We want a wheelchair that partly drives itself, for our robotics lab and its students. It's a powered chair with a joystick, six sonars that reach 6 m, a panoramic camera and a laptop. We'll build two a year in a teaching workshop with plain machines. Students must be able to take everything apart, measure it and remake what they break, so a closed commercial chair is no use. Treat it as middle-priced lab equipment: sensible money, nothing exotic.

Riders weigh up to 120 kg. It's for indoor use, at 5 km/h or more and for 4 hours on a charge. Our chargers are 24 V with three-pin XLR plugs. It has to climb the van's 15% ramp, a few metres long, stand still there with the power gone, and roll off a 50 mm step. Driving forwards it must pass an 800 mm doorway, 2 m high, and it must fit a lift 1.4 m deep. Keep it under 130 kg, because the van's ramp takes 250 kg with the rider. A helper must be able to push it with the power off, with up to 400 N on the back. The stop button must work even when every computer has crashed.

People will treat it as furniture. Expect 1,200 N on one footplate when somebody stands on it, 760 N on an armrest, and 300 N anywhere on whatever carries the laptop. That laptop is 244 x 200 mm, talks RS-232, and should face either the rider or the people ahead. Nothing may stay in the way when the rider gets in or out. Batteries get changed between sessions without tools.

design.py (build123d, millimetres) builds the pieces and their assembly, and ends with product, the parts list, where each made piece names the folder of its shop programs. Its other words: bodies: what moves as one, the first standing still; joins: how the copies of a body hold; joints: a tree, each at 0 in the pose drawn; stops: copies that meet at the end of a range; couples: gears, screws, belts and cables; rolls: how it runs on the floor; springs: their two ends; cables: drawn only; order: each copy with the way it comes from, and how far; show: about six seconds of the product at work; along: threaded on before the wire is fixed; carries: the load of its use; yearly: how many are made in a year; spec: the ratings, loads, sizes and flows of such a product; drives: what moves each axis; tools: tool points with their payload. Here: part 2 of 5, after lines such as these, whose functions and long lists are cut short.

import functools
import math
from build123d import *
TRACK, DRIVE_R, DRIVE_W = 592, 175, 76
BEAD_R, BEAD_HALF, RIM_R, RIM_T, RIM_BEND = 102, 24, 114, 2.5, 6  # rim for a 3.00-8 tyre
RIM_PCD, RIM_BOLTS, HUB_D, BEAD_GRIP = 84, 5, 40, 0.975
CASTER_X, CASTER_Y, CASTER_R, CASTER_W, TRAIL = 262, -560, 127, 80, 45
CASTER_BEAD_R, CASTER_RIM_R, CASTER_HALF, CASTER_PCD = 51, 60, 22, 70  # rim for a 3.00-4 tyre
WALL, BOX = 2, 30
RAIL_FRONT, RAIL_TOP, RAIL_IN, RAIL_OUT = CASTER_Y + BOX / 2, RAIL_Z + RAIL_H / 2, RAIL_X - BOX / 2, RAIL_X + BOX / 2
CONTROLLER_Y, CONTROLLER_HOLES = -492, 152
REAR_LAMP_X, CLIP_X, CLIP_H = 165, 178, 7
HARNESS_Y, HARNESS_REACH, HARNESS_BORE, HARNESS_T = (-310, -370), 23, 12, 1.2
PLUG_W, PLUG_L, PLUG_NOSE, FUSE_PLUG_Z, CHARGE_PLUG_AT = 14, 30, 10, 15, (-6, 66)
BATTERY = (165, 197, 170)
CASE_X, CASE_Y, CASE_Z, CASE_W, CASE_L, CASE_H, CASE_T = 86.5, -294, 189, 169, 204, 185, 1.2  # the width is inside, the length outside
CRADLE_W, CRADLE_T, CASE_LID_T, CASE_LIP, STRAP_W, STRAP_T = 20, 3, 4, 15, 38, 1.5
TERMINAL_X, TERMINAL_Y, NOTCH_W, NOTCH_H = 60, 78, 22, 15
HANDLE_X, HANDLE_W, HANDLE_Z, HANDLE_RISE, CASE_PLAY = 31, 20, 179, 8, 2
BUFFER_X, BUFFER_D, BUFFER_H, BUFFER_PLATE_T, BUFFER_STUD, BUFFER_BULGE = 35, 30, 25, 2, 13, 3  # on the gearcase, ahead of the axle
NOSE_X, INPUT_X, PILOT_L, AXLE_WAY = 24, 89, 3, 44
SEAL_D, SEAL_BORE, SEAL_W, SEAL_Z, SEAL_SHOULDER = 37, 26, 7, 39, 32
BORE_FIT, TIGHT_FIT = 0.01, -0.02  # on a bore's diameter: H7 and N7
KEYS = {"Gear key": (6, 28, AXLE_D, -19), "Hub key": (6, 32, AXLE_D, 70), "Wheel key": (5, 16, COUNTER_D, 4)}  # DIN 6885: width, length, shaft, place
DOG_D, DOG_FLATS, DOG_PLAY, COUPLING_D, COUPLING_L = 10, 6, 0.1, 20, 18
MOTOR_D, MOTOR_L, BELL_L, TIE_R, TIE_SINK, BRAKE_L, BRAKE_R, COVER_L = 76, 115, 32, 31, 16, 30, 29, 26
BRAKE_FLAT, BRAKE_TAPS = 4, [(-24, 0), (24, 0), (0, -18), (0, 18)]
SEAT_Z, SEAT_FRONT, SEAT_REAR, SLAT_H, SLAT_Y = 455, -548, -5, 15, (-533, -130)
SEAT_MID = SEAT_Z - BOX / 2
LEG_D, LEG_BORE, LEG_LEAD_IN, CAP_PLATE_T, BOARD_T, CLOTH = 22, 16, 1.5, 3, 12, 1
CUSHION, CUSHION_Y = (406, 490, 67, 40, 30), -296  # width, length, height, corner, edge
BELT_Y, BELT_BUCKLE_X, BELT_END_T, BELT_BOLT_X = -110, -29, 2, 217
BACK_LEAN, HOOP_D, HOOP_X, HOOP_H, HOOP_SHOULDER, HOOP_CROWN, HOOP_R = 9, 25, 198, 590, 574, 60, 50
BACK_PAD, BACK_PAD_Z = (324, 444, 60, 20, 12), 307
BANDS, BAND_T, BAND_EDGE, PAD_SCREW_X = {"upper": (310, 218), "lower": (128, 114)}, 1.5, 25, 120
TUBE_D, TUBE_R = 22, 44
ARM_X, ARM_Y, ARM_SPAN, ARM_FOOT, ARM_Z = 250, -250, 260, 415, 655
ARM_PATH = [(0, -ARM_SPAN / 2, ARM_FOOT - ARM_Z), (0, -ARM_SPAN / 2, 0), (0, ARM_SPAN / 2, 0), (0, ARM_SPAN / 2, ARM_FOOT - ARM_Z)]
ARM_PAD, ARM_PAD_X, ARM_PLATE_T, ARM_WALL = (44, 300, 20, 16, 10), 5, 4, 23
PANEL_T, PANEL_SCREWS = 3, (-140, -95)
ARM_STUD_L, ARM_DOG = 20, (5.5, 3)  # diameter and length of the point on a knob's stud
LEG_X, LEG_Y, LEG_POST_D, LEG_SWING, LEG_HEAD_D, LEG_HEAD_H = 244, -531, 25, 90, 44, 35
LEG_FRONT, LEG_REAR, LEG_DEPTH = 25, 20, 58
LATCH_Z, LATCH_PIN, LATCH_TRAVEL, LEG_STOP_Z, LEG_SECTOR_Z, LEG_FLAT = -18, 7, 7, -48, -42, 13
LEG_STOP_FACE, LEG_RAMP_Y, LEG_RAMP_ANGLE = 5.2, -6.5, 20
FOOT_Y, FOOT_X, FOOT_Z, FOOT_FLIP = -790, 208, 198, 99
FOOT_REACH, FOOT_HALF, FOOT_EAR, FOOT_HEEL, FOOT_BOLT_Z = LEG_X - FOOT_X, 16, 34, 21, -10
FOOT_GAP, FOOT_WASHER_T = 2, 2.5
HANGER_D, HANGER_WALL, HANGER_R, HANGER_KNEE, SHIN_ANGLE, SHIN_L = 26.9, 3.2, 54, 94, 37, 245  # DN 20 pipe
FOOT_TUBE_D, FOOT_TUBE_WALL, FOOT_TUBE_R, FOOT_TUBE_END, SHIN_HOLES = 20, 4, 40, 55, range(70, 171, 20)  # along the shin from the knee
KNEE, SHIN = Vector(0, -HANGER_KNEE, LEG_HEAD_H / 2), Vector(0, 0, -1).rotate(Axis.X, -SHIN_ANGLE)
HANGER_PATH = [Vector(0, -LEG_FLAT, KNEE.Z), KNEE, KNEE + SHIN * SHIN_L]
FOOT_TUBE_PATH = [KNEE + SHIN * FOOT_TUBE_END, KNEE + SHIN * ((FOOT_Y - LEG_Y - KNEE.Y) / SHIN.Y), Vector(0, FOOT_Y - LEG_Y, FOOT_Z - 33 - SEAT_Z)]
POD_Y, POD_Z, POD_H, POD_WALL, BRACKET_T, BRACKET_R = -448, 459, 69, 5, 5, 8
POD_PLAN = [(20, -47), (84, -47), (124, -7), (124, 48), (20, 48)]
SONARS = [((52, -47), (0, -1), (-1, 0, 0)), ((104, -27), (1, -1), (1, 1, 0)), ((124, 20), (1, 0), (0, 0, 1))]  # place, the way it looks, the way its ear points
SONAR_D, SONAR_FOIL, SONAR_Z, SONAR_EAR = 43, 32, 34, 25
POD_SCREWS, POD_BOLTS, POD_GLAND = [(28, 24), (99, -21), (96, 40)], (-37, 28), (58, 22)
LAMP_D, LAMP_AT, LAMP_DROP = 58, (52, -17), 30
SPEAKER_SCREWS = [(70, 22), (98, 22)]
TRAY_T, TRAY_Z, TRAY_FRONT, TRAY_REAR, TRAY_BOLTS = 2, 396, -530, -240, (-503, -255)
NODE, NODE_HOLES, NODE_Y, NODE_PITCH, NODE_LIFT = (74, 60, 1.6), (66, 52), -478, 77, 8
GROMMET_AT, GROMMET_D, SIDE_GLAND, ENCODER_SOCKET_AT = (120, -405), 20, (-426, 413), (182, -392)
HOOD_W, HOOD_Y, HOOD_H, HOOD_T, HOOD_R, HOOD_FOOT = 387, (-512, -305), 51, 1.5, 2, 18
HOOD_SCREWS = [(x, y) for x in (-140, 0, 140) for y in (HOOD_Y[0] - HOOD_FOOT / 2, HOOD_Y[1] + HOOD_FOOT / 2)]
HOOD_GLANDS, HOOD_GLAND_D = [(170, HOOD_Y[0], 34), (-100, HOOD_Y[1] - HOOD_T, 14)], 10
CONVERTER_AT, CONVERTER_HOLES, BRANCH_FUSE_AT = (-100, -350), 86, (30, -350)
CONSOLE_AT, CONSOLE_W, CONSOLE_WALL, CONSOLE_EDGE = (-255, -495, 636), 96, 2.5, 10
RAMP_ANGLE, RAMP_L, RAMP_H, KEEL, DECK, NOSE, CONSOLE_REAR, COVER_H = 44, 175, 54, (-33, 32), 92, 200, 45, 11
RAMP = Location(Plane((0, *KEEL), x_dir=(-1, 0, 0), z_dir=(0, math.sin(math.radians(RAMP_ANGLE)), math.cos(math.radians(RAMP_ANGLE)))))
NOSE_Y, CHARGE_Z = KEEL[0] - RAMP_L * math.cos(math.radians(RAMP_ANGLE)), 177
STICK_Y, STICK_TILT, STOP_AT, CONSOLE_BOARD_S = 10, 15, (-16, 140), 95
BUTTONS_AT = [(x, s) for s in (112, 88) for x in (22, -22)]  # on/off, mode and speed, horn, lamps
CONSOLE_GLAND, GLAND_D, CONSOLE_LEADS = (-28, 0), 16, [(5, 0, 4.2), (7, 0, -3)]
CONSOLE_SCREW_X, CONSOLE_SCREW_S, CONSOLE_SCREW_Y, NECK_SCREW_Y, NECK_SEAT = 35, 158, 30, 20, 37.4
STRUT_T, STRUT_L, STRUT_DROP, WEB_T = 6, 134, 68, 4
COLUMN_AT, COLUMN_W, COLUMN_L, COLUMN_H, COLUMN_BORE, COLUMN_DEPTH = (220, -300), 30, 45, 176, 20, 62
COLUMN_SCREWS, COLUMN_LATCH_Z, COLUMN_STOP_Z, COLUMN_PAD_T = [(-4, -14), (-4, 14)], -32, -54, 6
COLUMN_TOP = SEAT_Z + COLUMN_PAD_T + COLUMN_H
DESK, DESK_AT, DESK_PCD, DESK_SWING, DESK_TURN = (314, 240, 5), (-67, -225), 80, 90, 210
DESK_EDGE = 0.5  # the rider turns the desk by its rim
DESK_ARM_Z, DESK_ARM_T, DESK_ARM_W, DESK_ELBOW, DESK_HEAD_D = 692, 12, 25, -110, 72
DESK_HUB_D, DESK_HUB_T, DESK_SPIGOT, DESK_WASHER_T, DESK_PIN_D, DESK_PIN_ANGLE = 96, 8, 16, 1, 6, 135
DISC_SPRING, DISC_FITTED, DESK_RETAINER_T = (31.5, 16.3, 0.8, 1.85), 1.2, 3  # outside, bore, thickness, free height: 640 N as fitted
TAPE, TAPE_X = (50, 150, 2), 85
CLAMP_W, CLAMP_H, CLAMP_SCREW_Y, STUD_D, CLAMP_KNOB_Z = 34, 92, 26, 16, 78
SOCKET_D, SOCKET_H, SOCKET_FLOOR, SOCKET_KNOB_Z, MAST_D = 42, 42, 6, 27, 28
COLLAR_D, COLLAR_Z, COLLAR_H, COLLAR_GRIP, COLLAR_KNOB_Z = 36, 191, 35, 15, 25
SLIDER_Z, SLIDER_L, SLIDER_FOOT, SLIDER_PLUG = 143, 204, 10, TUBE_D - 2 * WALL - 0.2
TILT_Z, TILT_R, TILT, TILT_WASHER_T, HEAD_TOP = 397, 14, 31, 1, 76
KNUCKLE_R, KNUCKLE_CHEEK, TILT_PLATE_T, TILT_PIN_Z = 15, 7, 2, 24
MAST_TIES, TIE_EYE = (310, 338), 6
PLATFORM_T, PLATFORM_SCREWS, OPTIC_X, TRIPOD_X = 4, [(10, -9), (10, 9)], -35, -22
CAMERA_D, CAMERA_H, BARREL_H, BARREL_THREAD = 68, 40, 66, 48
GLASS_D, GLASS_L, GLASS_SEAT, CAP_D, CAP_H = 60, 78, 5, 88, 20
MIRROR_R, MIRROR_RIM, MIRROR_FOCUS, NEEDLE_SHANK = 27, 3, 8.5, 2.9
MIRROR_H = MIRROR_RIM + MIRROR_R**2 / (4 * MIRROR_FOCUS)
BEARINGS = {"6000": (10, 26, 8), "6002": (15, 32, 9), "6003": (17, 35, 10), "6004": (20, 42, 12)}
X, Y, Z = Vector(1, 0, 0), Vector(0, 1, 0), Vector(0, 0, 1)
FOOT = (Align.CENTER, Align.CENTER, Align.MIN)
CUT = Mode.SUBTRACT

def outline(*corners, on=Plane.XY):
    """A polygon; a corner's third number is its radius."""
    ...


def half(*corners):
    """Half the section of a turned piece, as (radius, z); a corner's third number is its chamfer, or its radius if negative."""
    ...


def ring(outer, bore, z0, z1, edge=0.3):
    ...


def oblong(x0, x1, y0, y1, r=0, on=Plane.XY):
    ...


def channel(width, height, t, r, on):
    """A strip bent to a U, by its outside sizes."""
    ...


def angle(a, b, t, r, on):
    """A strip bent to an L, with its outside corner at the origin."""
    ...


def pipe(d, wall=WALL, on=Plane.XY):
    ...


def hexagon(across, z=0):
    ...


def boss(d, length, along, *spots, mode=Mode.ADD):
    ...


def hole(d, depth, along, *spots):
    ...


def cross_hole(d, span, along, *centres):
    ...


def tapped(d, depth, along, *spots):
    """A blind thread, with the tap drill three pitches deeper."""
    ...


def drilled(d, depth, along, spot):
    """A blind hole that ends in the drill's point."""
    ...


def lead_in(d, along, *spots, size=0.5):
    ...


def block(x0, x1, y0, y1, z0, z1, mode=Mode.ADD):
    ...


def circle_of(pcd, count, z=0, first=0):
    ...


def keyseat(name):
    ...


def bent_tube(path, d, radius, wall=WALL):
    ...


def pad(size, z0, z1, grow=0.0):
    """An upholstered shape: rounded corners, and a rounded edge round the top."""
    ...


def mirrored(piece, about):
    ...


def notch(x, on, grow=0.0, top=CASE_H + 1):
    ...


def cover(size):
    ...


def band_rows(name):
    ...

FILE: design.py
def band(name):
    """Upholstery that is stretched across the hoop and wraps round both of its tubes."""
    z, height = BANDS[name]
    with BuildPart() as part:
        with BuildSketch(Plane.XY.offset(z)):
            SlotCenterToCenter(2 * HOOP_X, HOOP_D + 2 * BAND_T)
            SlotCenterToCenter(2 * HOOP_X, HOOP_D, mode=CUT)
            with Locations((0, HOOP_D / 2)):
                Rectangle(2 * HOOP_X - 40, HOOP_D / 2, mode=CUT)
        extrude(amount=height)
        hole(4.5, 5, -Y, *[(x, HOOP_D / 2 + 3, row) for x in (-HOOP_X, HOOP_X) for row in band_rows(name)])
        hole(4.5, BAND_T, -Y, *[(x, -HOOP_D / 2, z + height / 2) for x in (-PAD_SCREW_X, PAD_SCREW_X)])
    return part.part


def make_upper_band():
    return band("upper")


def make_lower_band():
    return band("lower")


def make_back_board():
    w, l, _, corner, _ = BACK_PAD
    with BuildPart() as part:
        extrude(oblong(-w / 2, w / 2, -l / 2, l / 2, corner), BOARD_T)
        hole(3, BOARD_T, Z, *[(x, z + height / 2 - BACK_PAD_Z, 0) for x in (-PAD_SCREW_X, PAD_SCREW_X) for z, height in BANDS.values()])
        with GridLocations(95, 95, 3, 2):  # the foam breathes through them
            Cylinder(35, BOARD_T, align=FOOT, mode=CUT)
    return part.part


def make_back_foam():
    return pad(BACK_PAD, BOARD_T, BOARD_T + BACK_PAD[2])


def make_back_cover():
    top, reach = BOARD_T + BACK_PAD[2] + CLOTH, BACK_PAD[1] / 2 - BACK_PAD[4]
    with BuildPart() as part:
        add(cover(BACK_PAD))
        block(-1, 1, -reach, reach, top - 0.3, top, CUT)  # centre seam
    return part.part


def make_armrest_tube():
    """Each knob's stud presses on it, with its dog point in a hole, so the tube can neither sink nor lift out; three turns free it."""
    posts = (-ARM_SPAN / 2, ARM_SPAN / 2)
    with BuildPart() as part:
        add(bent_tube(ARM_PATH, TUBE_D, TUBE_R))
        hole(ARM_DOG[0] + 0.3, TUBE_D, X, *[(0, y, SEAT_MID - ARM_Z) for y in posts])
        cross_hole(3.3, TUBE_D, X, *[(0, y, z) for y in posts for z in PANEL_SCREWS])
    return part.part


def make_arm_plate():
    w, l, _, corner, _ = ARM_PAD
    with BuildPart() as part:
        extrude(oblong(-w / 2, w / 2, -l / 2, l / 2, corner), ARM_PLATE_T)
    return part.part


def make_arm_pad():
    return pad(ARM_PAD, ARM_PLATE_T, ARM_PLATE_T + ARM_PAD[2])


def make_side_panel():
    reach = ARM_SPAN / 2 + 10
    with BuildPart() as part:
        extrude(outline((-reach, -160, 14), (reach, -160, 14), (reach, -18, 45), (-reach, -18, 45)), PANEL_T / 2, both=True)
        cross_hole(4.5, PANEL_T, Z, *[(way * ARM_SPAN / 2, z, 0) for way in (-1, 1) for z in PANEL_SCREWS])
    return part.part


# Legrests

def make_legrest_socket():
    w = LEG_X - RAIL_OUT
    with BuildPart() as part:
        extrude(oblong(-w, w, -LEG_FRONT, LEG_REAR, 2), -LEG_DEPTH)
        hole(LEG_POST_D, LEG_DEPTH, -Z, (0, 0, 0))
        lead_in(LEG_POST_D, -Z, (0, 0, 0))
        hole(12, LEG_FRONT, -Y, (0, 0, LATCH_Z))  # M12 for the latch
        hole(10, LEG_FRONT, -Y, (0, 0, LEG_STOP_Z))  # M10 for the stop
    return part.part


def legrest_post_blank():
    r, end = LEG_POST_D / 2 - 0.1, 1 - LEG_DEPTH
    return half((0, end), (r, end, 0.5), (r, 0), (LEG_HEAD_D / 2, 0, 0.3), (LEG_HEAD_D / 2, LEG_HEAD_H, 2), (0, LEG_HEAD_H))


def stop_sector(face, z, way=1):
    """What is cut from a post's end so that it makes a quarter turn between two faces and a stop screw."""
    near, far = way * face, -way * LEG_POST_D
    return outline((near, near, 4.5), (far, near), (far, far), (near, far), on=Plane.XY.offset(z))


def latch_ramp():
    """The ends of the slope that pushes the latch's pin back as the legrest drops in, as y and z."""
    top = -LEG_POST_D / 2
    return (LEG_RAMP_Y, LEG_SECTOR_Z), (top, LEG_SECTOR_Z + (LEG_RAMP_Y - top) / math.tan(math.radians(LEG_RAMP_ANGLE)))


@functools.cache
def make_left_legrest_post():
    r = LEG_HEAD_D / 2
    with BuildPart() as part:
        revolve(legrest_post_blank())
        block(-r, r, -r, -LEG_FLAT, 0, LEG_HEAD_H, CUT)
        drilled(LATCH_PIN + 0.3, LATCH_TRAVEL, Y, (0, -LEG_POST_D / 2, LATCH_Z))
        extrude(stop_sector(LEG_STOP_FACE, LEG_SECTOR_Z), LEG_DEPTH, dir=-Z, mode=CUT)
        extrude(outline(*latch_ramp(), (-LEG_POST_D / 2, LEG_SECTOR_Z), on=Plane.YZ.offset(LEG_STOP_FACE)), LEG_POST_D, dir=-X, mode=CUT)
    return part.part


def make_right_legrest_post():
    return mirrored(make_left_legrest_post(), Plane.YZ)


def make_legrest_hanger():
    """Its row of holes sets the legrest's length, over 100 mm."""
    with BuildPart() as part:
        add(bent_tube(HANGER_PATH, HANGER_D, HANGER_R, HANGER_WALL))
        cross_hole(6.2, HANGER_D, X, *[KNEE + SHIN * s for s in SHIN_HOLES])
    return part.part


def make_footrest_tube():
    """It slides in the hanger, and is drawn at its shortest setting."""
    with BuildPart() as part:
        add(bent_tube(FOOT_TUBE_PATH, FOOT_TUBE_D, FOOT_TUBE_R, FOOT_TUBE_WALL))
        cross_hole(6.2, FOOT_TUBE_D, X, KNEE + SHIN * SHIN_HOLES[0])
        cross_hole(6.6, FOOT_TUBE_D, Y, (0, FOOT_Y - LEG_Y, FOOT_Z + FOOT_BOLT_Z - SEAT_Z))
    return part.part


def make_foot_bracket():
    out = FOOT_REACH + 15
    with BuildPart() as part:
        extrude(outline((FOOT_HEEL, -33, 1), (out, -33, 3), (out, 32, 3), (3, 32), (3, 16, 8), (-13, 9, 10), (-13, -13, 12), (FOOT_HEEL, -11, 6.5), on=Plane.XZ), FOOT_HALF, both=True)
        hole(FOOT_TUBE_D + 0.25, 65, -Z, (FOOT_REACH, 0, 32))
        cross_hole(8.1, 2 * FOOT_HALF, Y, (0, 0, 0))
        cross_hole(6.6, 2 * FOOT_HALF, Y, (FOOT_REACH, 0, FOOT_BOLT_Z))
    return part.part


@functools.cache
def make_left_footplate():
    top, tip, toe, heel, ear = -2, -180, -100, 45, FOOT_EAR - FOOT_HALF - FOOT_GAP
    with BuildPart() as part:
        extrude(outline((tip, toe, 10), (-42, toe, 25), (-15, -FOOT_EAR - 8, 10), (-15, heel, 8), (tip, heel, 10), on=Plane.XY.offset(top + 8)), 40, dir=-Z)
        extrude(outline((tip - 1, -22), (-90, -25), (-15, -32), (-15, top), (tip + 12, top, 5), (tip + 6, top + 8), (tip - 1, top + 8), on=Plane.XZ), 110, both=True, mode=Mode.INTERSECT)
        extrude(outline((-40, -29), (-15, -32), (FOOT_HEEL, -32), (FOOT_HEEL, -17.5), (-40, -17.5), on=Plane.XZ), FOOT_EAR, both=True)
        for y in (-FOOT_EAR, FOOT_EAR - ear):
            boss(36, ear, Y, (0, y, 0))
            block(-20, 14, y, y + ear, -20, top)
        cross_hole(39, 2 * (FOOT_EAR - ear), Y, (0, 0, 2))
        cross_hole(8.3, 2 * FOOT_EAR, Y, (0, 0, 0))
        for x in (-160, -121, -82):
            extrude(oblong(x, x + 31, toe + 12, heel - 12, 4, Plane.XY.offset(top)), -1.5, mode=CUT)  # tread panels
            for y in range(toe + 20, heel - 15, 13):
                block(x + 3, x + 28, y, y + 4, top - 1.5, top)
        for y in (-92, -59, -26, 7):
            extrude(oblong(tip + 8, -60, y, y + 26, 4, Plane.XY.offset(top - 8)), -30, mode=CUT)  # ribs underneath
    return part.part


def make_right_footplate():
    return mirrored(make_left_footplate(), Plane.XZ)


# Sonar pods and electronics

@functools.cache
def make_left_pod_bracket():
    with BuildPart() as part:
        extrude(angle(130, SEAT_Z - BOX + 2 - POD_Z, BRACKET_T, BRACKET_R, Plane.XZ), 50, both=True)
        extrude(outline((-1, POD_PLAN[0][1]), *[(x, y, 4) for x, y in POD_PLAN[1:4]], (-1, POD_PLAN[4][1])), -40, mode=Mode.INTERSECT)
        hole(6.6, BRACKET_T, X, *[(0, y, SEAT_MID - POD_Z) for y in POD_BOLTS])
        for d, spots in ((4, POD_SCREWS), (6.6, [LAMP_AT]), (GLAND_D, [POD_GLAND])):
            hole(d, BRACKET_T, -Z, *spots)
    return part.part


def make_right_pod_bracket():
    return mirrored(make_left_pod_bracket(), Plane.YZ)


@functools.cache
def make_left_sonar_pod():
    with BuildPart() as part:
        plan = outline(*[(x, y, 4) for x, y in POD_PLAN])
        extrude(plan, POD_H)
        fillet(part.edges().group_by(Axis.Z)[-1], 3)
        extrude(offset(outline(*POD_PLAN), -POD_WALL, mode=Mode.PRIVATE), POD_H - 3, mode=CUT)
        boss(9, 14, Z, *POD_SCREWS)
        hole(2.7, 12, Z, *POD_SCREWS)
        for spot, way, ear in SONARS:
            hole(2.3, 7, -Vector(way), Vector(*spot, SONAR_Z) + Vector(ear).normalized() * SONAR_EAR)
            hole(SONAR_D + 0.3, 3, -Vector(way), (*spot, SONAR_Z))
            hole(35, POD_WALL + 1, -Vector(way), (*spot, SONAR_Z))
    return part.part


def make_right_sonar_pod():
    with BuildPart() as part:
        add(mirrored(make_left_sonar_pod(), Plane.YZ))
        hole(4, 3, -Z, *[(-x, y, POD_H) for x, y in SPEAKER_SCREWS])
    return part.part


def node_holes():
    return [(a * NODE_HOLES[0] / 2, b * NODE_HOLES[1] / 2, 0) for a in (-1, 1) for b in (-1, 1)]


def make_electronics_tray():
    """Its flanges run the whole length of the boards, and are bolted at both ends."""
    with BuildPart() as part:
        extrude(channel(2 * RAIL_IN, SEAT_Z - 4 - TRAY_Z, TRAY_T, 2, Plane.XZ.offset(-TRAY_REAR)), TRAY_REAR - TRAY_FRONT, dir=-Y)
        for way in (-1, 1):
            block(way * (RAIL_IN - 5), way * RAIL_IN, TRAY_FRONT, SLAT_Y[0] + BOX / 2 + 2, 0, 60, CUT)
        cross_hole(6.4, 2 * RAIL_IN, X, *[(0, y, SEAT_MID - TRAY_Z) for y in TRAY_BOLTS])
        cross_hole(GLAND_D, 2 * RAIL_IN, X, (0, SIDE_GLAND[0], SIDE_GLAND[1] - TRAY_Z))
        hole(4.2, TRAY_T, Z, *[(k * NODE_PITCH + x, NODE_Y + y, 0) for k in range(-2, 3) for x, y, _ in node_holes()])
        hole(3.3, TRAY_T, Z, *[(CONVERTER_AT[0] + way * CONVERTER_HOLES / 2, CONVERTER_AT[1], 0) for way in (-1, 1)])
        for d, (x, y) in ((GROMMET_D, GROMMET_AT), (12.2, ENCODER_SOCKET_AT)):
            hole(d, TRAY_T, Z, (-x, y, 0), (x, y, 0))
        hole(3.3, TRAY_T, Z, *[(BRANCH_FUSE_AT[0] + x, BRANCH_FUSE_AT[1], 0) for x in (-34, 34)], *HOOD_SCREWS)
    return part.part


def make_electronics_hood():
    """With the tray's flanges it closes a box round the boards. It is clear, so that their lamps and red leads can be seen."""
    (front, rear), h, t, r = HOOD_Y, HOOD_H, HOOD_T, HOOD_R
    with BuildPart() as part:
        extrude(outline((front - HOOD_FOOT, 0), (front + t, 0, r + t), (front + t, h - t, r), (rear - t, h - t, r), (rear - t, 0, r + t), (rear + HOOD_FOOT, 0),
                        (rear + HOOD_FOOT, t), (rear, t, r), (rear, h, r + t), (front, h, r + t), (front, t, r), (front - HOOD_FOOT, t), on=Plane.YZ), HOOD_W / 2, both=True)
        hole(5, t, Z, *HOOD_SCREWS)
        hole(HOOD_GLAND_D, t, Y, *HOOD_GLANDS)
    return part.part


def make_node_board():
    """The outline that all six boards share."""
    with BuildPart() as part:
        extrude(oblong(-NODE[0] / 2, NODE[0] / 2, -NODE[1] / 2, NODE[1] / 2, 3), NODE[2])
        hole(3.2, NODE[2], Z, *node_holes())
    return part.part


def make_sonar_board():
    return make_node_board()


def make_odometry_board():
    return make_node_board()


def make_gateway_board():
    return make_node_board()


def make_joystick_board():
    return make_node_board()


# Joystick unit

def on_ramp(a, s, n):
    return (RAMP * Pos(a, s, n)).position


def ramp_meets(n, z):
    """Where the plane n over the sloping underside reaches height z."""
    a = math.radians(RAMP_ANGLE)
    return on_ramp(0, (z - KEEL[1] - n * math.cos(a)) / math.sin(a), n).Y, z


@functools.cache
def console_body(wall=0.0):
    r, deck, keel, nose = CONSOLE_EDGE + 2 - wall, DECK - wall, KEEL[1] + wall, NOSE - wall
    chin = on_ramp(0, RAMP_L, 0).Z + wall * (1 / math.cos(math.radians(RAMP_ANGLE)) - math.tan(math.radians(RAMP_ANGLE)))
    side = outline((CONSOLE_REAR - wall, keel, r), (CONSOLE_REAR - wall, deck, r), (*ramp_meets(RAMP_H - wall, deck), r + 2 * wall), (*ramp_meets(RAMP_H - wall, nose), r),
                   (NOSE_Y + wall, nose, r), (NOSE_Y + wall, chin, r), (*ramp_meets(wall, keel), r + 10), on=Plane.YZ)
    with BuildPart() as part:
        extrude(side, CONSOLE_W / 2 - wall, both=True)
        fillet([e for face in part.faces().filter_by(Axis.X) for e in face.edges()], CONSOLE_EDGE - wall)
    return part.part


def console_parting():
    """All that lies on the cover's side of the seam."""
    return outline((80, DECK - COVER_H), (80, NOSE + 10), ramp_meets(RAMP_H - COVER_H, NOSE + 10), ramp_meets(RAMP_H - COVER_H, DECK - COVER_H), on=Plane.YZ)


def make_joystick_shell():
    up, seam, sides = RAMP.z_axis.direction, RAMP_H - COVER_H, (-CONSOLE_SCREW_X, CONSOLE_SCREW_X)
    with BuildPart() as part:
        add(console_body())
        extrude(oblong(-18, 18, -32, 32, 8), KEEL[1] + 1)
        extrude(oblong(-24, 24, 12, 150, 8, Plane(RAMP).offset(1)), -3)
        extrude(oblong(-12, 12, 88, 102, 2, Plane(RAMP).offset(-2)), 0.8, mode=CUT)
        boss(34, 12, Y, (0, NOSE_Y - 2, CHARGE_Z))
        add(console_body(CONSOLE_WALL), mode=CUT)
        extrude(console_parting(), CONSOLE_W, both=True, mode=CUT)
        hole(22.3, 12, Y, (0, NOSE_Y - 2, CHARGE_Z))  # for the XLR charging socket
        hole(31, 5, Y, (0, NOSE_Y + CONSOLE_WALL, CHARGE_Z))  # seat of its nut
        for x in sides:
            boss(11, seam - 1, up, on_ramp(x, CONSOLE_SCREW_S, 1))
            boss(11, DECK - COVER_H - KEEL[1] - 1, Z, (x, CONSOLE_SCREW_Y, KEEL[1] + 1))
            for d, short in ((7.5, 5), (3.9, 0)):
                hole(d, seam - short, up, on_ramp(x, CONSOLE_SCREW_S, 0))
                hole(d, DECK - COVER_H - KEEL[1] - short, Z, (x, CONSOLE_SCREW_Y, KEEL[1]))
        posts = [(x, CONSOLE_BOARD_S + s) for x, s, _ in node_holes()]
        boss(6.5, 10, up, *[on_ramp(x, s, 1) for x, s in posts])
        hole(2.3, 9, up, *[on_ramp(x, s, 2) for x, s in posts])
        for d, mode in ((16, Mode.ADD), (6.6, CUT)):
            boss(d, NECK_SEAT, Z, (0, -NECK_SCREW_Y, 0), (0, NECK_SCREW_Y, 0), mode=mode)
        hole(GLAND_D, 6, Z, (*CONSOLE_GLAND, KEEL[1] - 1))  # way for the cables
        hole(4, CONSOLE_WALL, X, *[on_ramp(CONSOLE_W / 2, CONSOLE_BOARD_S + s, n) for s in (-7, 0, 7, 14) for n in (21, 28)])  # they let the horn out
    return part.part


def make_joystick_cover():
    up, seam, sides = RAMP.z_axis.direction, RAMP_H - COVER_H, (-CONSOLE_SCREW_X, CONSOLE_SCREW_X)
    with BuildPart() as part:
        add(console_body())
        add(console_body(CONSOLE_WALL), mode=CUT)
        extrude(console_parting(), CONSOLE_W, both=True, mode=Mode.INTERSECT)
        for d, length, mode in ((9, COVER_H - 1, Mode.ADD), (2.7, 9, CUT)):
            boss(d, length, up, *[on_ramp(x, CONSOLE_SCREW_S, seam) for x in sides], mode=mode)
            boss(d, length, Z, *[(x, CONSOLE_SCREW_Y, DECK - COVER_H) for x in sides], mode=mode)
        boss(7, 7, -Z, (-20, STICK_Y, DECK - 1), (20, STICK_Y, DECK - 1))
        hole(2.3, 8, -Z, (-20, STICK_Y, DECK), (20, STICK_Y, DECK))
        hole(30.5, 10, -Z, (0, STICK_Y, DECK))
        hole(22.3, 5, -up, on_ramp(*STOP_AT, RAMP_H))  # a hand's breadth from the stick, and off its line
        hole(12.2, 5, -up, *[on_ramp(x, s, RAMP_H) for x, s in BUTTONS_AT])
    return part.part


def make_joystick_strut():
    post = ARM_Y - ARM_SPAN / 2 - TUBE_D / 2
    with BuildPart() as part:
        extrude(angle(-STRUT_L, -STRUT_DROP, STRUT_T, 9, Plane.YZ), 16, both=True)
        hole(6, STRUT_T, -Z, *[(CONSOLE_AT[0] + ARM_X, CONSOLE_AT[1] + y - post, 0) for y in (-NECK_SCREW_Y, NECK_SCREW_Y)])  # M6
    return part.part


def make_strut_web():
    """It is welded into the strut's angle, and makes a T of it."""
    t, tip, foot = -STRUT_T, 2 - STRUT_L, 2 - STRUT_DROP
    with BuildPart() as part:
        extrude(outline((t, t - 10), (t - 10, t), (tip, t), (tip, t - 8, 3), (t - 10, foot, 3), (t, foot)), WEB_T)
    return part.part


# Laptop stand

def make_column_pad():
    """It stiffens the seat rail's top wall under the column."""
    with BuildPart() as part:
        extrude(oblong(-COLUMN_W / 2, COLUMN_W / 2, -30, 30, 3), COLUMN_PAD_T)
        hole(6.6, COLUMN_PAD_T, Z, *COLUMN_SCREWS)
    return part.part


def make_desk_column():
    w, l = COLUMN_W / 2, COLUMN_L / 2
    with BuildPart() as part:
        extrude(oblong(-w, w, -l, l, 2), COLUMN_H)
        hole(COLUMN_BORE, COLUMN_DEPTH, -Z, (0, 0, COLUMN_H))
        lead_in(COLUMN_BORE, -Z, (0, 0, COLUMN_H))
        hole(12, l, Y, (0, 0, COLUMN_H + COLUMN_LATCH_Z))  # M12 for the latch
        hole(6, l, Y, (0, 0, COLUMN_H + COLUMN_STOP_Z))  # M6 for the stop
        tapped(6, 17, Z, *COLUMN_SCREWS)
    return part.part


def desk_post_blank():
    r, top, end = COLUMN_BORE / 2 - 0.04, DESK_ARM_Z - COLUMN_TOP, 2 - COLUMN_DEPTH
    return half((0, end), (r, end, 0.5), (r, 0), (12, 0, 0.3), (12, 6, 1), (9.5, 6), (9.5, top), (3.95, top), (3.95, top + 6, 0.5), (0, top + 6))


def make_desk_post():
    """The latch holds it with the desk over the rider's knees; it swings outward for getting in and out."""
    with BuildPart() as part:
        revolve(desk_post_blank())
        drilled(LATCH_PIN + 0.1, LATCH_TRAVEL, -Y, (0, COLUMN_BORE / 2, COLUMN_LATCH_Z))
        extrude(stop_sector(3.1, COLUMN_STOP_Z + 4, -1), COLUMN_DEPTH, dir=-Z, mode=CUT)
    return part.part


def make_desk_arm():
    """It runs forward beside the rider's waist, then inward. The two ends of the lobe on its head stop the desk's pin."""
    head, elbow, w = Vector(DESK_AT), Vector(0, DESK_ELBOW), DESK_ARM_W
    ends = [(X.rotate(Axis.Z, DESK_PIN_ANGLE + turn), way * (DESK_PIN_D / 2 + 0.05)) for turn, way in ((0, -1), (DESK_TURN, 1))]
    first, last = ([head + spoke * r + Z.cross(spoke) * aside for r in (10, 200)] for spoke, aside in ends)
    with BuildPart() as part:
        with BuildSketch():
            Polygon(*last, *first[::-1], align=None)
            with Locations(head):
                Circle(DESK_PCD / 2 + DESK_PIN_D, mode=Mode.INTERSECT)
                Circle(DESK_HEAD_D / 2)
            for end in (Vector(), head):
                SlotCenterPoint((end + elbow) / 2, elbow, w)
        extrude(amount=DESK_ARM_T)
        hole(8, DESK_ARM_T, Z, (0, 0, 0))
        hole(DESK_SPIGOT, DESK_ARM_T, Z, head)
    return part.part


def desk_hub_blank():
    r, end = DESK_SPIGOT / 2 - 0.03, -DESK_WASHER_T - DESK_ARM_T - DISC_FITTED
    return half((0, end), (r, end, 0.3), (r, 0), (DESK_HUB_D / 2, 0, 0.5), (DESK_HUB_D / 2, DESK_HUB_T, 0.5), (0, DESK_HUB_T))


def make_desk_hub():
    """The retainer is screwed tight on its spigot, whose length so sets the disc spring: the desk turns at about 7 N m."""
    with BuildPart() as part:
        revolve(desk_hub_blank())
        cross_hole(8, 40, Z, (0, 0, 0))  # M8
        hole(5, DESK_HUB_T, Z, *circle_of(DESK_PCD, 4))  # M5
        hole(DESK_PIN_D + TIGHT_FIT, DESK_HUB_T, Z, *circle_of(DESK_PCD, 1, 0, DESK_PIN_ANGLE))
    return part.part


def desk_blank():
    w, l, t = DESK
    with BuildPart() as part:
        extrude(oblong(-w / 2, w / 2, -l / 2, l / 2, 10), t)
    return part.part


def make_laptop_desk():
    t = DESK[2]
    with BuildPart() as part:
        add(desk_blank())
        chamfer(part.edges().filter_by(Plane.XY), DESK_EDGE)
        with Locations(*circle_of(DESK_PCD, 4, t)):
            CounterSinkHole(2.75, 5.7, t, 90)
    return part.part


# Mast and panoramic head

def make_mast_clamp():
    with BuildPart() as part:
        extrude(outline((-33, 0.5), (33, 0.5), (33, 20, 1.5), (14, 20, 6.5), (14, CLAMP_H, 2), (-14, CLAMP_H, 2), (-14, 20, 6.5), (-33, 20, 1.5), on=Plane.YZ), CLAMP_W / 2, both=True)
        cross_hole(HOOP_D, CLAMP_W, X, (0, 0, 0))
        hole(6.6, 20, Z, (0, -CLAMP_SCREW_Y, 0), (0, CLAMP_SCREW_Y, 0))
        hole(STUD_D, 32, -Z, (0, 0, CLAMP_H))
        lead_in(STUD_D, -Z, (0, 0, CLAMP_H))
        hole(6, CLAMP_W / 2, X, (0, 0, CLAMP_KNOB_Z))  # M6
    return part.part


def make_clamp_cap():
    with BuildPart() as part:
        extrude(outline((-33, -0.5), (-33, -17, 3), (-12, -17, 8), (0, -28, 8), (12, -17, 8), (33, -17, 3), (33, -0.5), on=Plane.YZ), CLAMP_W / 2, both=True)
        cross_hole(HOOP_D, CLAMP_W, X, (0, 0, 0))
        hole(6, 17, -Z, (0, -CLAMP_SCREW_Y, 0), (0, CLAMP_SCREW_Y, 0))  # M6
    return part.part


def make_mast_socket():
    stud, bore = STUD_D / 2 - 0.03, MAST_D / 2 + 0.1
    with BuildPart() as part:
        revolve(half((0, -30), (stud, -30, 0.8), (stud, 0), (SOCKET_D / 2, 0, 2), (SOCKET_D / 2, SOCKET_H, 1), (bore, SOCKET_H, 0.5), (bore, SOCKET_FLOOR), (0, SOCKET_FLOOR)))
        hole(6, SOCKET_D / 2, X, (0, 0, SOCKET_KNOB_Z))  # M6
    return part.part


def make_mast_tube():
    with BuildPart() as part:
        extrude(pipe(MAST_D), COLLAR_Z + COLLAR_GRIP - CLAMP_H - SOCKET_FLOOR)
    return part.part


def make_mast_collar():
    seat, bore = MAST_D / 2 + 0.06, TUBE_D / 2 + 0.1
    with BuildPart() as part:
        revolve(half((seat, 0, 0.5), (COLLAR_D / 2, 0, 1), (COLLAR_D / 2, COLLAR_H, 2), (bore, COLLAR_H, 0.5), (bore, COLLAR_GRIP), (seat, COLLAR_GRIP)))
        hole(6, COLLAR_D / 2, X, (0, 0, COLLAR_KNOB_Z))  # M6
    return part.part


def make_mast_slider():
    with BuildPart() as part:
        extrude(pipe(TUBE_D), SLIDER_L)
    return part.part


def make_slider_foot():
    """It guides the slider's tail in the mast tube, and meets the collar at full height."""
    r, plug = MAST_D / 2 - WALL - 0.15, SLIDER_PLUG / 2
    with BuildPart() as part:
        revolve(half((0, -SLIDER_FOOT), (r, -SLIDER_FOOT, 1), (r, 0), (plug, 0), (plug, 20, 0.8), (0, 20)))
    return part.part


def knuckle_blank():
    foot, plug = SLIDER_Z + SLIDER_L - TILT_Z, SLIDER_PLUG / 2
    return half((0, foot - 25), (plug, foot - 25, 0.8), (plug, foot), (KNUCKLE_R, foot, 3), (KNUCKLE_R, TILT_R, 2), (0, TILT_R))


def make_mast_knuckle():
    r = KNUCKLE_R
    with BuildPart() as part:
        revolve(knuckle_blank())
        block(-TILT_WASHER_T, r, -r, r, -TILT_R - 0.2, TILT_R, CUT)
        block(-r, -KNUCKLE_CHEEK, -r, r, -TILT_R - 0.2, TILT_R, CUT)
        cross_hole(8.2, 2 * r, X, (0, 0, 0))
    return part.part


def make_tilt_plate():
    """It lies under the knob and is pinned to the head, so a slip can't undo the knob, and both sides of the knuckle grip."""
    with BuildPart() as part:
        with BuildSketch():
            Circle(TILT_R - 0.5)
            SlotCenterPoint((TILT_PIN_Z / 2, 0), (TILT_PIN_Z, 0), 12)
        extrude(amount=TILT_PLATE_T)
        hole(8.3, TILT_PLATE_T, Z, (0, 0, 0))
        hole(4.2, TILT_PLATE_T, Z, (TILT_PIN_Z, 0, 0))
    return part.part


def make_tilt_head():
    """Its two slanted heels meet the knuckle's shoulder at the ends of the tilt."""
    tip, slope = -TILT_R / math.cos(math.radians(30)), math.tan(math.radians(30))
    with BuildPart() as part:
        extrude(outline((0, tip, TILT_R), (16, tip + 16 * slope), (16, HEAD_TOP), (-16, HEAD_TOP), (-16, tip + 16 * slope), on=Plane.YZ), 20, dir=X)
        hole(8, 20, X, (0, 0, 0))  # M8
        hole(4 + TIGHT_FIT, 20, X, (0, 0, TILT_PIN_Z))
        tapped(4, 10, -Z, *[(x, y, HEAD_TOP) for x, y in PLATFORM_SCREWS])
    return part.part


def make_camera_platform():
    with BuildPart() as part:
        extrude(oblong(-90, 42, -38, 38, 8), PLATFORM_T)
        hole(4.5, PLATFORM_T, Z, *PLATFORM_SCREWS)
        hole(6.6, PLATFORM_T, Z, (TRIPOD_X, 0, 0))
    return part.part


def make_lens_barrel():
    thread, seat = BARREL_THREAD / 2, GLASS_D / 2 + 0.1
    with BuildPart() as part:
        revolve(half((20, -8, 0.3), (thread, -8, 0.7), (thread, -3), (thread - 0.8, -3), (thread - 0.8, 0), (28, 0), (28, 36), (24, 36), (24, 52), (32.5, 52, 1), (32.5, BARREL_H, 0.5),
                     (seat, BARREL_H, 0.3), (seat, BARREL_H - GLASS_SEAT), (20, BARREL_H - GLASS_SEAT)))
    return part.part

def make_camera_window():
    with BuildPart() as part:
        extrude(pipe(GLASS_D), GLASS_L)
    return part.part


def make_mirror_cap():
    seat = GLASS_D / 2 + 0.1
    with BuildPart() as part:
        revolve(outline((seat, -GLASS_SEAT), (CAP_D / 2, -GLASS_SEAT, 3), (CAP_D / 2, CAP_H - GLASS_SEAT - 6, 6), (22, CAP_H - GLASS_SEAT, 20), (5.5, CAP_H - GLASS_SEAT), (5.5, 8), (3.3, 8), (3.3, 0), (seat, 0), on=Plane.XZ))
    return part.part


def make_mirror():
    """A convex paraboloid, apex up as it is turned."""
    with BuildPart() as part:
        with BuildSketch(Plane.XZ):
            with BuildLine():
                Polyline((0, MIRROR_H), (0, 0), (MIRROR_R, 0), (MIRROR_R, MIRROR_RIM))
                Bezier((MIRROR_R, MIRROR_RIM), (MIRROR_R / 2, MIRROR_H), (0, MIRROR_H))
            make_face()
        revolve()
        tapped(6, 10, Z, (0, 0, 0))
        hole(3, 6, -Z, (0, 0, MIRROR_H))
    return part.part


def make_glare_needle():
    with BuildPart() as part:
        revolve(half((0, -5), (NEEDLE_SHANK / 2, -5), (NEEDLE_SHANK / 2, 0), (2.5, 0), (2.5, 0.5), (0.8, 10), (0, 10)))
    return part.part


# Standard parts

SCREW_HEADS = {  # diameter or size across flats, height, key
    "ISO4762": {3: (5.5, 3, 2.5), 4: (7, 4, 3), 5: (8.5, 5, 4), 6: (10, 6, 5), 8: (13, 8, 6), 10: (16, 10, 8)},
    "ISO7380": {3: (5.7, 1.65, 2), 4: (7.6, 2.2, 2.5), 5: (9.5, 2.75, 3), 6: (10.5, 3.3, 4), 8: (14, 4.4, 5)},
    "ISO4017": {8: (13, 5.3, 0), 10: (16, 6.4, 0)},
    "TAPPING": {2.9: (5.5, 2.4, 1.5), 3.5: (6.6, 2.9, 2), 4.2: (8, 3.5, 2.5)},
}
NUTS = {5: (8, 4.7, 6.2), 6: (10, 5.2, 7), 8: (13, 6.8, 9.2), 10: (16, 8.4, 11.4), 12: (18, 10.8, 14.4)}
WASHERS = {6: (6.4, 12, 1.6), 8: (8.4, 16, 1.6)}
# A screw that goes into a tapped hole and has no locknut is set with medium thread lock.
STANDARD = {
    "Brace bolt": "ISO7380 M8x45", "Brace washer": "ISO7089 M8", "Brace nut": "ISO7040 M8", "Controller screw": "ISO7380 M5x16", "Controller nut": "ISO7040 M5",
    "Main fuse screw": "TAPPING 4.2x9.5", "Rear lamp nut": "ISO7040 M6", "Harness screw": "TAPPING 4.2x9.5", "Stay bolt": "ISO7380 M5x30", "Stay nut": "ISO7040 M5",
    "Pivot bolt": "ISO4017 M10x65", "Pivot nut": "ISO7040 M10", "Roller bolt": "ISO4017 M10x65", "Roller nut": "ISO7040 M10", "Spring bolt": "ISO4017 M8x180", "Spring nut": "ISO7040 M8",
    "Gearcase screw, thread lock": "ISO7380 M8x20", "Lid screw": "ISO4762 M5x16", "Lid dowel": "ISO2338 5x14", "Tie bolt": "ISO4762 M5x140", "Brake screw": "ISO4762 M4x35", "Encoder screw": "ISO4762 M3x10",
    "Encoder cover screw": "ISO4762 M3x12", "Axle nut": "ISO7040 M12", "Rim screw": "ISO4762 M8x20", "Rim washer": "ISO7089 M8",
    "Stem nut": "ISO7040 M12", "Caster axle": "ISO4762 M10x110", "Caster axle nut": "ISO7040 M10", "Caster rim bolt": "ISO7380 M6x55", "Caster rim nut": "ISO7040 M6",
    "Belt bolt": "ISO7380 M6x16", "Belt nut": "ISO7040 M6", "Cushion screw": "TAPPING 4.2x13", "Hoop bolt": "ISO7380 M6x35", "Hoop nut": "ISO7040 M6", "Band screw": "TAPPING 4.2x9.5",
    "Back pad screw": "TAPPING 4.2x16", "Panel screw": "TAPPING 4.2x9.5", "Legrest stop screw": "ISO4762 M10x20", "Shin bolt": "ISO7380 M6x40", "Shin nut": "ISO7040 M6", "Foot bracket bolt": "ISO7380 M6x40",
    "Foot bracket nut": "ISO7040 M6", "Footplate bolt": "ISO7380 M8x80", "Footplate nut": "ISO7040 M8", "Pod bolt": "ISO7380 M6x16", "Pod nut": "ISO7040 M6", "Pod screw": "TAPPING 3.5x13",
    "Lamp nut": "ISO7040 M6", "Speaker screw": "TAPPING 3.5x13", "Tray bolt, thread lock": "ISO7380 M5x8", "Tray nut": "CLINCH M5", "Board standoff": "STANDOFF M3x8", "Board screw": "ISO7380 M3x6",
    "Tray screw": "TAPPING 4.2x9.5", "Hood screw": "TAPPING 4.2x9.5", "Sonar screw": "TAPPING 2.9x6.5", "Neck screw, thread lock": "ISO4762 M6x45", "Neck washer": "ISO7089 M6", "Joystick cover screw": "TAPPING 3.5x13",
    "Joystick board screw": "TAPPING 2.9x9.5", "Stick screw": "TAPPING 2.9x9.5", "Column screw, thread lock": "ISO4762 M6x20", "Column stop screw": "ISO4762 M6x20", "Desk screw": "ISO10642 M5x12",
    "Desk pin": "ISO2338 6x16", "Retainer screw, thread lock": "ISO7380 M8x20", "Tilt pin": "ISO2338 4x20",
    "Clamp screw": "ISO4762 M6x35", "Platform screw, thread lock": "ISO7380 M4x12", "Mirror screw": "ISO4762 M6x16",
}
# All bearings have rubber seals. In the gearboxes their inner rings are pressed on and their outer rings slide in; the worm's nose slides into its ring.
RACES = {"Axle bearing": "6004", "Axle lid bearing": "6004", "Countershaft bearing": "6002", "Countershaft lid bearing": "6002", "Worm nose bearing": "6000", "Worm bearing": "6000",
         "Lower stem bearing": "6003", "Upper stem bearing": "6003", "Caster bearing": "6000"}


@functools.cache
def make_standard(designation):
    kind, size = designation.split()
    d, length = ([float(v) for v in size.lstrip("M").split("x")] + [0])[:2]
    with BuildPart() as part:
        if kind in SCREW_HEADS:
            head, h, key = SCREW_HEADS[kind][d]
            boss(d, length, -Z, (0, 0, 0))
            if kind == "ISO4017":
                extrude(hexagon(head), h)
            else:
                revolve(outline((0, 0), (head / 2, 0), (head / 2, h, 0.4 if kind == "ISO4762" else 0.8 * h), (0, h), on=Plane.XZ))
                extrude(hexagon(key, h), -0.55 * h, mode=CUT)
        elif kind == "ISO10642":
            revolve(half((0, -length), (d / 2, -length), (d / 2, -0.62 * d), (1.12 * d, 0), (0, 0)))
            extrude(hexagon(0.62 * d), -0.4 * d, mode=CUT)
        elif kind == "ISO7040":
            across, h, top = NUTS[d]
            extrude(hexagon(across), h)
            boss(0.9 * across, top, Z, (0, 0, 0))
            hole(d, top, Z, (0, 0, 0))
        elif kind == "ISO7089":
            bore, outer, t = WASHERS[d]
            extrude(pipe(outer, (outer - bore) / 2), t)
        elif kind == "ISO2338":
            revolve(half((0, 0), (d / 2, 0, 0.5), (d / 2, length, 0.5), (0, length)))
        elif kind == "STANDOFF":
            extrude(pipe(4.2, 0.6), length)
        elif kind == "CLINCH":
            revolve(half((d / 2, -0.9), (3.2, -0.9), (3.2, 0), (4.35, 0), (4.35, 2), (d / 2, 2)))
    return part.part


@functools.cache
def make_race(number, outer):
    bore, d, width = BEARINGS[number]
    track = bore + 0.32 * (d - bore)
    with BuildPart() as part:
        revolve(ring(d, track + 0.6, 0, width) if outer else ring(track, bore, 0, width))
    return part.part


def make_washer(outer, bore, t):
    with BuildPart() as part:
        extrude(pipe(outer, (outer - bore) / 2), t)
    return part.part


def make_disc(d, t):
    with BuildPart() as part:
        Cylinder(d / 2, t, align=FOOT)
    return part.part


def make_key(name):
    width, length, _, _ = KEYS[name]
    with BuildPart() as part:
        extrude(keyseat(name), width)
    return part.part


def make_panel_nut(d):
    with BuildPart() as part:
        extrude(hexagon(d + 4), 3)
        hole(d, 3, Z, (0, 0, 0))
    return part.part


def make_knob(d, thread, length, neck, height, dog=None):
    with BuildPart() as part:
        boss(d, height, Z, (0, 0, neck))
        fillet(part.edges().filter_by(GeomType.CIRCLE), min(3, d / 7))
        hole(d / 3, height, Z, *circle_of(1.2 * d, 7, neck))
        boss(min(2.2 * thread, 0.8 * d), neck + 1, Z, (0, 0, 0))
        boss(thread, length - (dog[1] if dog else 0), -Z, (0, 0, 0))
        if dog:
            boss(dog[0], length, -Z, (0, 0, 0))
    return part.part


def make_disc_spring():
    """Drawn at its free height, and so into the arm that it presses on."""
    outer, bore, t, h = DISC_SPRING
    with BuildPart() as part:
        revolve(half((bore / 2, 0), (outer / 2, h - t), (outer / 2, h), (bore / 2, t)))
    return part.part


# Bought units

def make_motor_stator():
    with BuildPart() as part:
        revolve(half((5.05, PILOT_L), (12.98, PILOT_L, 0.5), (12.98, 0), (MOTOR_D / 2, 0, 1), (MOTOR_D / 2, -MOTOR_L), (27, -MOTOR_L), (27, -12), (5.05, -12)))
        hole(5.5, MOTOR_L, -Z, (-TIE_R, 0, 0), (TIE_R, 0, 0))
    return part.part


def make_motor_bell():
    end = -MOTOR_L - BELL_L
    with BuildPart() as part:
        revolve(half((20, -MOTOR_L), (MOTOR_D / 2, -MOTOR_L), (MOTOR_D / 2, end, 1), (5.05, end), (5.05, end + 12), (20, end + 12)))
        for way in (X.rotate(Axis.Z, 30), X.rotate(Axis.Z, 210)):
            cap = Vector(0, 0, -MOTOR_L - 12)
            boss(16, 28.8, way, cap + way * 14.2)  # brush holder and its cap
            hole(9, 1.5, -way, cap + way * 43)
        hole(5.5, BELL_L, Z, (-TIE_R, 0, end), (TIE_R, 0, end))
        hole(9.5, TIE_SINK, Z, (-TIE_R, 0, end), (TIE_R, 0, end))
        hole(4, 12, Z, (0, -BRAKE_R, end), (0, BRAKE_R, end))
    return part.part


def make_motor_rotor():
    brake = -MOTOR_L - BELL_L - BRAKE_L
    with BuildPart() as part:
        revolve(half((0, 12.5), (5, 12.5, 0.5), (5, -12.2), (8, -12.2), (8, -22), (26, -22, 4), (26, -104, 4), (8, -104), (8, -116), (14, -116), (14, -134.8), (5, -134.8), (5, brake + 8),
                     (3, brake + 8), (3, brake - 10, 0.5), (0, brake - 10)))
        for way in (-1, 1):
            block(way * DOG_FLATS / 2, way * DOG_D, -DOG_D, DOG_D, 3.5, 13, CUT)
        block(BRAKE_FLAT, DOG_D, -DOG_D, DOG_D, brake + 8, brake + BRAKE_L - 3, CUT)
    return part.part


def make_brake():
    with BuildPart() as part:
        revolve(half((6, 0), (MOTOR_D / 2 - 2, 0), (MOTOR_D / 2 - 2, BRAKE_L), (6, BRAKE_L), (6, 11.1), (23, 11.1), (23, 4.9), (6, 4.9)))
        boss(6, 30, -Y, (12, -30, 15))  # release lever
        boss(12, 18, -Y, (12, -58, 15))
        hole(4.5, BRAKE_L, Z, (0, -BRAKE_R, 0), (0, BRAKE_R, 0))
        hole(7.6, 5, -Z, (0, -BRAKE_R, BRAKE_L), (0, BRAKE_R, BRAKE_L))
        hole(3, 8, -Z, *[(*spot, BRAKE_L) for spot in BRAKE_TAPS])
    return part.part


def make_brake_disc():
    with BuildPart() as part:
        extrude(pipe(45, (45 - DOG_D) / 2), 6)
        block(BRAKE_FLAT, DOG_D, -4, 4, 0, 6)
    return part.part


def make_axle_seal():
    """Its lip is drawn into the sleeve, and its rubber skin into the bore."""
    r, lip = SEAL_D / 2 + 0.1, SEAL_BORE / 2 - 0.25
    with BuildPart() as part:
        revolve(half((lip, 1.5), (lip + 1.2, 0.3), (lip + 2.2, 0.3), (lip + 2.2, 5), (r - 1.5, 5), (r - 1.5, 0), (r, 0, 0.5), (r, SEAL_W), (lip + 0.8, SEAL_W), (lip + 0.8, 3)))
    return part.part


def make_bump_buffer():
    """It meets the chassis rail after two thirds of the swing, and stops the arm before any metal does."""
    with BuildPart() as part:
        boss(BUFFER_D, BUFFER_H - BUFFER_PLATE_T, Z, (0, 0, BUFFER_PLATE_T))
    return part.part


def make_buffer_stud():
    with BuildPart() as part:
        boss(BUFFER_D, BUFFER_PLATE_T, Z, (0, 0, 0))
        boss(8, BUFFER_STUD, -Z, (0, 0, 0))  # M8, set with thread lock
    return part.part


def make_encoder():
    with BuildPart() as part:
        extrude(oblong(-15, 15, -22, 22, 7), 3)
        boss(28, 14, Z, (0, 0, 0))
        hole(7, 11, Z, (0, 0, 0))
        hole(24, 4.4, Z, (0, 0, 3.8))
        hole(3.4, 3, Z, *BRAKE_TAPS[2:])
    return part.part


def tyre(r, w, bead, seat, rim, corner, grooves):
    depth = 0.6 * (r - rim)
    with BuildSketch(Plane.XZ) as sketch:
        with Locations((r - depth, 0)):
            Ellipse(depth, w / 2)
        add(oblong(0, rim + 0.5, -w, w), mode=CUT)
        add(outline((bead, -seat, corner), (rim + 1, -seat), (rim + 1, seat), (bead, seat, corner)))
        for z in grooves:
            crown = r - depth * (1 - math.sqrt(1 - (2 * z / w) ** 2))
            add(oblong(crown - 2.5, r + 1, z - 1, z + 1), mode=CUT)
    return sketch.sketch


def make_drive_tyre():
    with BuildPart() as part:
        revolve(tyre(DRIVE_R, DRIVE_W, BEAD_GRIP * BEAD_R, BEAD_HALF, RIM_R, RIM_BEND + 0.5, [-7, 7]))
        for z, first in ((-DRIVE_W / 2, 0), (10, 6)):  # tread blocks
            hole(6, DRIVE_W / 2 - 10, Z, *circle_of(2 * DRIVE_R - 7, 30, z, first))
    return part.part


def make_caster_tyre():
    with BuildPart() as part:
        revolve(tyre(CASTER_R, CASTER_W, BEAD_GRIP * CASTER_BEAD_R, CASTER_HALF, CASTER_RIM_R, 1, [-16, -6, 6, 16]))
    return part.part


def make_battery():
    w, l, h = BATTERY
    with BuildPart() as part:
        extrude(oblong(-w / 2, w / 2, -l / 2, l / 2, 5), h)
        for y in (-TERMINAL_Y, TERMINAL_Y):
            hole(30, 4, -Z, (TERMINAL_X, y, h))
            boss(16, 6, Z, (TERMINAL_X, y, h - 4))
        block(-30, 30, -55, 55, h - 12, h, CUT)
        block(-9, 9, -55, 55, h - 4, h)  # handle
    return part.part


def make_battery_strap():
    l, h, w = CASE_L / 2, CASE_H + CASE_LID_T, CRADLE_W / 2
    with BuildPart() as part:
        with BuildSketch(Plane.YZ):
            inside = add(outline((-l, 0), (-w, -CRADLE_T), (w, -CRADLE_T), (l, 0), (l, h), (-l, h)))
            offset(amount=STRAP_T)
            add(inside, mode=CUT)
        extrude(amount=STRAP_W / 2, both=True)
    return part.part


def make_case_handle():
    """It arches over the lid; its ends pass through the end walls and are rolled and sewn inside."""
    l, h, wall = CASE_L / 2, CASE_H + CASE_LID_T, CASE_L / 2 - CASE_T
    with BuildPart() as part:
        with BuildSketch(Plane.YZ):
            inside = add(outline((-l, HANDLE_Z), (l, HANDLE_Z), (l, h), (l / 2, h + HANDLE_RISE), (-l / 2, h + HANDLE_RISE), (-l, h)))
            offset(amount=STRAP_T)
            add(inside, mode=CUT)
            add(oblong(-wall, wall, HANDLE_Z - 2 * STRAP_T, HANDLE_Z), mode=CUT)
            for way in (-1, 1):
                add(oblong(*sorted((way * wall, way * (wall - 5))), HANDLE_Z - 5, HANDLE_Z + 3, 1))
        extrude(amount=HANDLE_W / 2, both=True)
    return part.part


def make_lap_belt():
    """Both halves, pulled short over the cushion, with the free end that lets them out"""
    w, top, edge = CUSHION[0] / 2 + CLOTH, BOARD_T + CUSHION[2] + CLOTH, CUSHION[4] + CLOTH
    with BuildPart() as part:
        with BuildSketch(Plane.XZ):
            add(outline((-w - STRAP_T, 8), (w + STRAP_T, 8), (w + STRAP_T, top + STRAP_T, edge + STRAP_T), (-w - STRAP_T, top + STRAP_T, edge + STRAP_T)))
            add(outline((-w, 0), (w, 0), (w, top, edge), (-w, top, edge)), mode=CUT)
            add(oblong(BELT_BUCKLE_X + 30, w - edge, top, top + 2 * STRAP_T))
        extrude(amount=STRAP_W / 2, both=True)
    return part.part


def make_belt_buckle():
    with BuildPart() as part:
        extrude(oblong(-30, 30, -23, 23, 6), 12)
        fillet(part.edges().group_by(Axis.Z)[-1], 3)
        extrude(oblong(-18, 10, -12, 12, 3, Plane.XY.offset(12)), -1.5, mode=CUT)  # release button
    return part.part


def make_belt_end():
    """From the outside of the webbing that is sewn to it."""
    hole_x = BELT_BOLT_X - CUSHION[0] / 2 - CLOTH - STRAP_T
    with BuildPart() as part:
        extrude(angle(hole_x + 9, 32, BELT_END_T, 2, Plane.XZ), STRAP_W / 2, both=True)
        hole(6.6, BELT_END_T, Z, (hole_x, 0, 0))
    return part.part


def make_edge_trim():
    """Its lips are drawn into the sheet that they grip."""
    with BuildPart() as part:
        extrude(notch(0, Plane.XZ, 3, CASE_H - 2.5), CASE_T / 2 + 1, both=True)
        extrude(notch(0, Plane.XZ, -1.5), CASE_T + 1, both=True, mode=CUT)
        groove = extrude(notch(0, Plane.XZ, 4), CASE_T / 2 - 0.15, both=True, mode=Mode.PRIVATE) - extrude(notch(0, Plane.XZ), CASE_T, both=True, mode=Mode.PRIVATE)
        add(groove, mode=CUT)
    return part.part


def make_cable_clip():
    with BuildPart() as part:
        block(-8, 8, -8, 8, 0, 1.5)
        extrude(outline((-3, 0), (3, 0), (3, CLIP_H + 3, 2.5), (-3, CLIP_H + 3, 2.5), on=Plane.XZ), 3, both=True)
        cross_hole(3, 6, Y, (0, 0, CLIP_H))
    return part.part


def make_harness_clip():
    r = HARNESS_BORE / 2 + HARNESS_T
    with BuildPart() as part:
        block(-HARNESS_REACH, 7, -5, 5, 0, 2 * HARNESS_T)
        boss(2 * r, 10, Y, (-HARNESS_REACH, -5, r))
        cross_hole(HARNESS_BORE, 10, Y, (-HARNESS_REACH, 0, r))
        hole(5.2, 2 * HARNESS_T, Z, (0, 0, 0))
    return part.part


def make_cable_tie(d):
    """It goes round a tube, and round the camera's two leads beside it."""
    eye = d / 2 + TIE_EYE
    with BuildPart() as part:
        with BuildSketch():
            Circle(d / 2 + 1.2)
            with Locations((eye, 0)):
                Circle(5.2)
                Circle(3.6, mode=CUT)
            with Locations((0, -d / 2 - 2)):
                Rectangle(5, 4)
            Circle(d / 2, mode=CUT)
        extrude(amount=2.4, both=True)
    return part.part


def make_laptop_tape():
    with BuildPart() as part:
        Box(*TAPE, align=FOOT)
    return part.part


def make_strap_buckle():
    face = Plane.XZ.offset(CASE_L / 2 + STRAP_T)
    with BuildPart() as part:
        extrude(oblong(-17, 17, 30, 80, 4, face), 4)
        extrude(oblong(-13, 13, 34, 70, 3, face), 7)
    return part.part


def make_power_controller():
    with BuildPart() as part:
        extrude(oblong(-82, 82, -33, 33, 5), 4)
        extrude(oblong(-68, 68, -33, 33, 4), 80)
        for x in range(-54, 55, 12):
            block(x - 3, x + 3, -33, -27, 10, 58, CUT)  # cooling fins
        for way in (-1, 1):
            block(way * 68, way * 70, -28, 28, 44, 76)  # keyed sockets
        hole(PLUG_NOSE, PLUG_NOSE, X, (-70, *CHARGE_PLUG_AT))
        hole(5.5, 4, Z, (-CONTROLLER_HOLES / 2, 0, 0), (CONTROLLER_HOLES / 2, 0, 0))
    return part.part


def make_fuse_holder():
    with BuildPart() as part:
        extrude(oblong(-42, 42, -12, 12, 4), 3)
        extrude(oblong(-27, 27, -12, 12, 3), 20)
        hole(4.5, 3, Z, (-34, 0, 0), (34, 0, 0))
    return part.part


def make_main_fuse():
    """Each battery's link lead plugs into one end; with either plug drawn, the chair is dead."""
    with BuildPart() as part:
        add(make_fuse_holder())
        extrude(oblong(-27, 27, -12, 12, 3), FUSE_PLUG_Z + 9)
        for way in (-1, 1):
            hole(PLUG_NOSE, PLUG_NOSE, -X * way, (27 * way, 0, FUSE_PLUG_Z))
    return part.part


def make_power_plug():
    w = PLUG_W / 2
    with BuildPart() as part:
        extrude(oblong(-w, w, -w, w, 2), PLUG_L)
        boss(PLUG_NOSE, PLUG_NOSE - 1, -Z, (0, 0, 0))
    return part.part


def make_encoder_socket():
    with BuildPart() as part:
        revolve(half((0, -14), (6, -14), (6, 0), (8, 0), (8, 2, 0.4), (6, 2), (6, 12, 0.5), (0, 12)))  # M12 connector
    return part.part


def make_converter():
    with BuildPart() as part:
        extrude(oblong(-50, 50, -36, 36, 4), 3)
        extrude(oblong(-36, 36, -36, 36, 3), 30)
        for x in range(-28, 29, 8):
            block(x - 2, x + 2, -36, 36, 24, 30, CUT)
        hole(4.5, 3, Z, (-CONVERTER_HOLES / 2, 0, 0), (CONVERTER_HOLES / 2, 0, 0))
    return part.part


def make_grommet(d, t, leads):
    r = d / 2
    with BuildPart() as part:
        revolve(half((0, -2), (r + 1, -2, 0.8), (r + 1, 0), (r, 0), (r, t), (r + 1, t), (r + 1, t + 2, 0.8), (0, t + 2)))
        for size, x, y in leads:
            hole(size, t + 4, Z, (x, y, -2))
    return part.part


def make_square_plug(w, h):
    with BuildPart() as part:
        extrude(oblong(-w / 2, w / 2, -h / 2, h / 2, WALL + 1), 3)
        chamfer(part.edges().group_by(Axis.Z)[-1], 1)
        extrude(oblong(WALL - w / 2, w / 2 - WALL, WALL - h / 2, h / 2 - WALL, 1), -10)
        block(4 - w / 2, w / 2 - 4, 4 - h / 2, h / 2 - 4, -10, 0, CUT)
    return part.part


def make_tube_plug(d, wall):
    r, rib = d / 2 - wall, 0.3
    with BuildPart() as part:
        revolve(half((r - 2, -10), (r + rib, -10, 0.8), (r + rib, -2), (r, -1), (r, 0), (d / 2, 0), (d / 2, 3, 1), (0, 3), (0, 0), (r - 2, 0)))
    return part.part


def make_rear_lamp():
    with BuildPart() as part:
        extrude(oblong(-36, 36, -18, 18, 9), 22)
        fillet(part.edges().group_by(Axis.Z)[-1], 6)
        boss(6, 40, -Z, (0, 0, 0))
    return part.part


def make_front_lamp():
    r = LAMP_D / 2
    with BuildPart() as part:
        revolve(outline((0, -22), (r, -22), (r, 8, 25), (12, 30, 8), (0, 30), on=Plane.XY.offset(-LAMP_DROP)), Axis((0, 0, -LAMP_DROP), Y))
        boss(16, 6, -Z, (0, 0, 0))
        boss(6, 13, Z, (0, 0, 0))
    return part.part
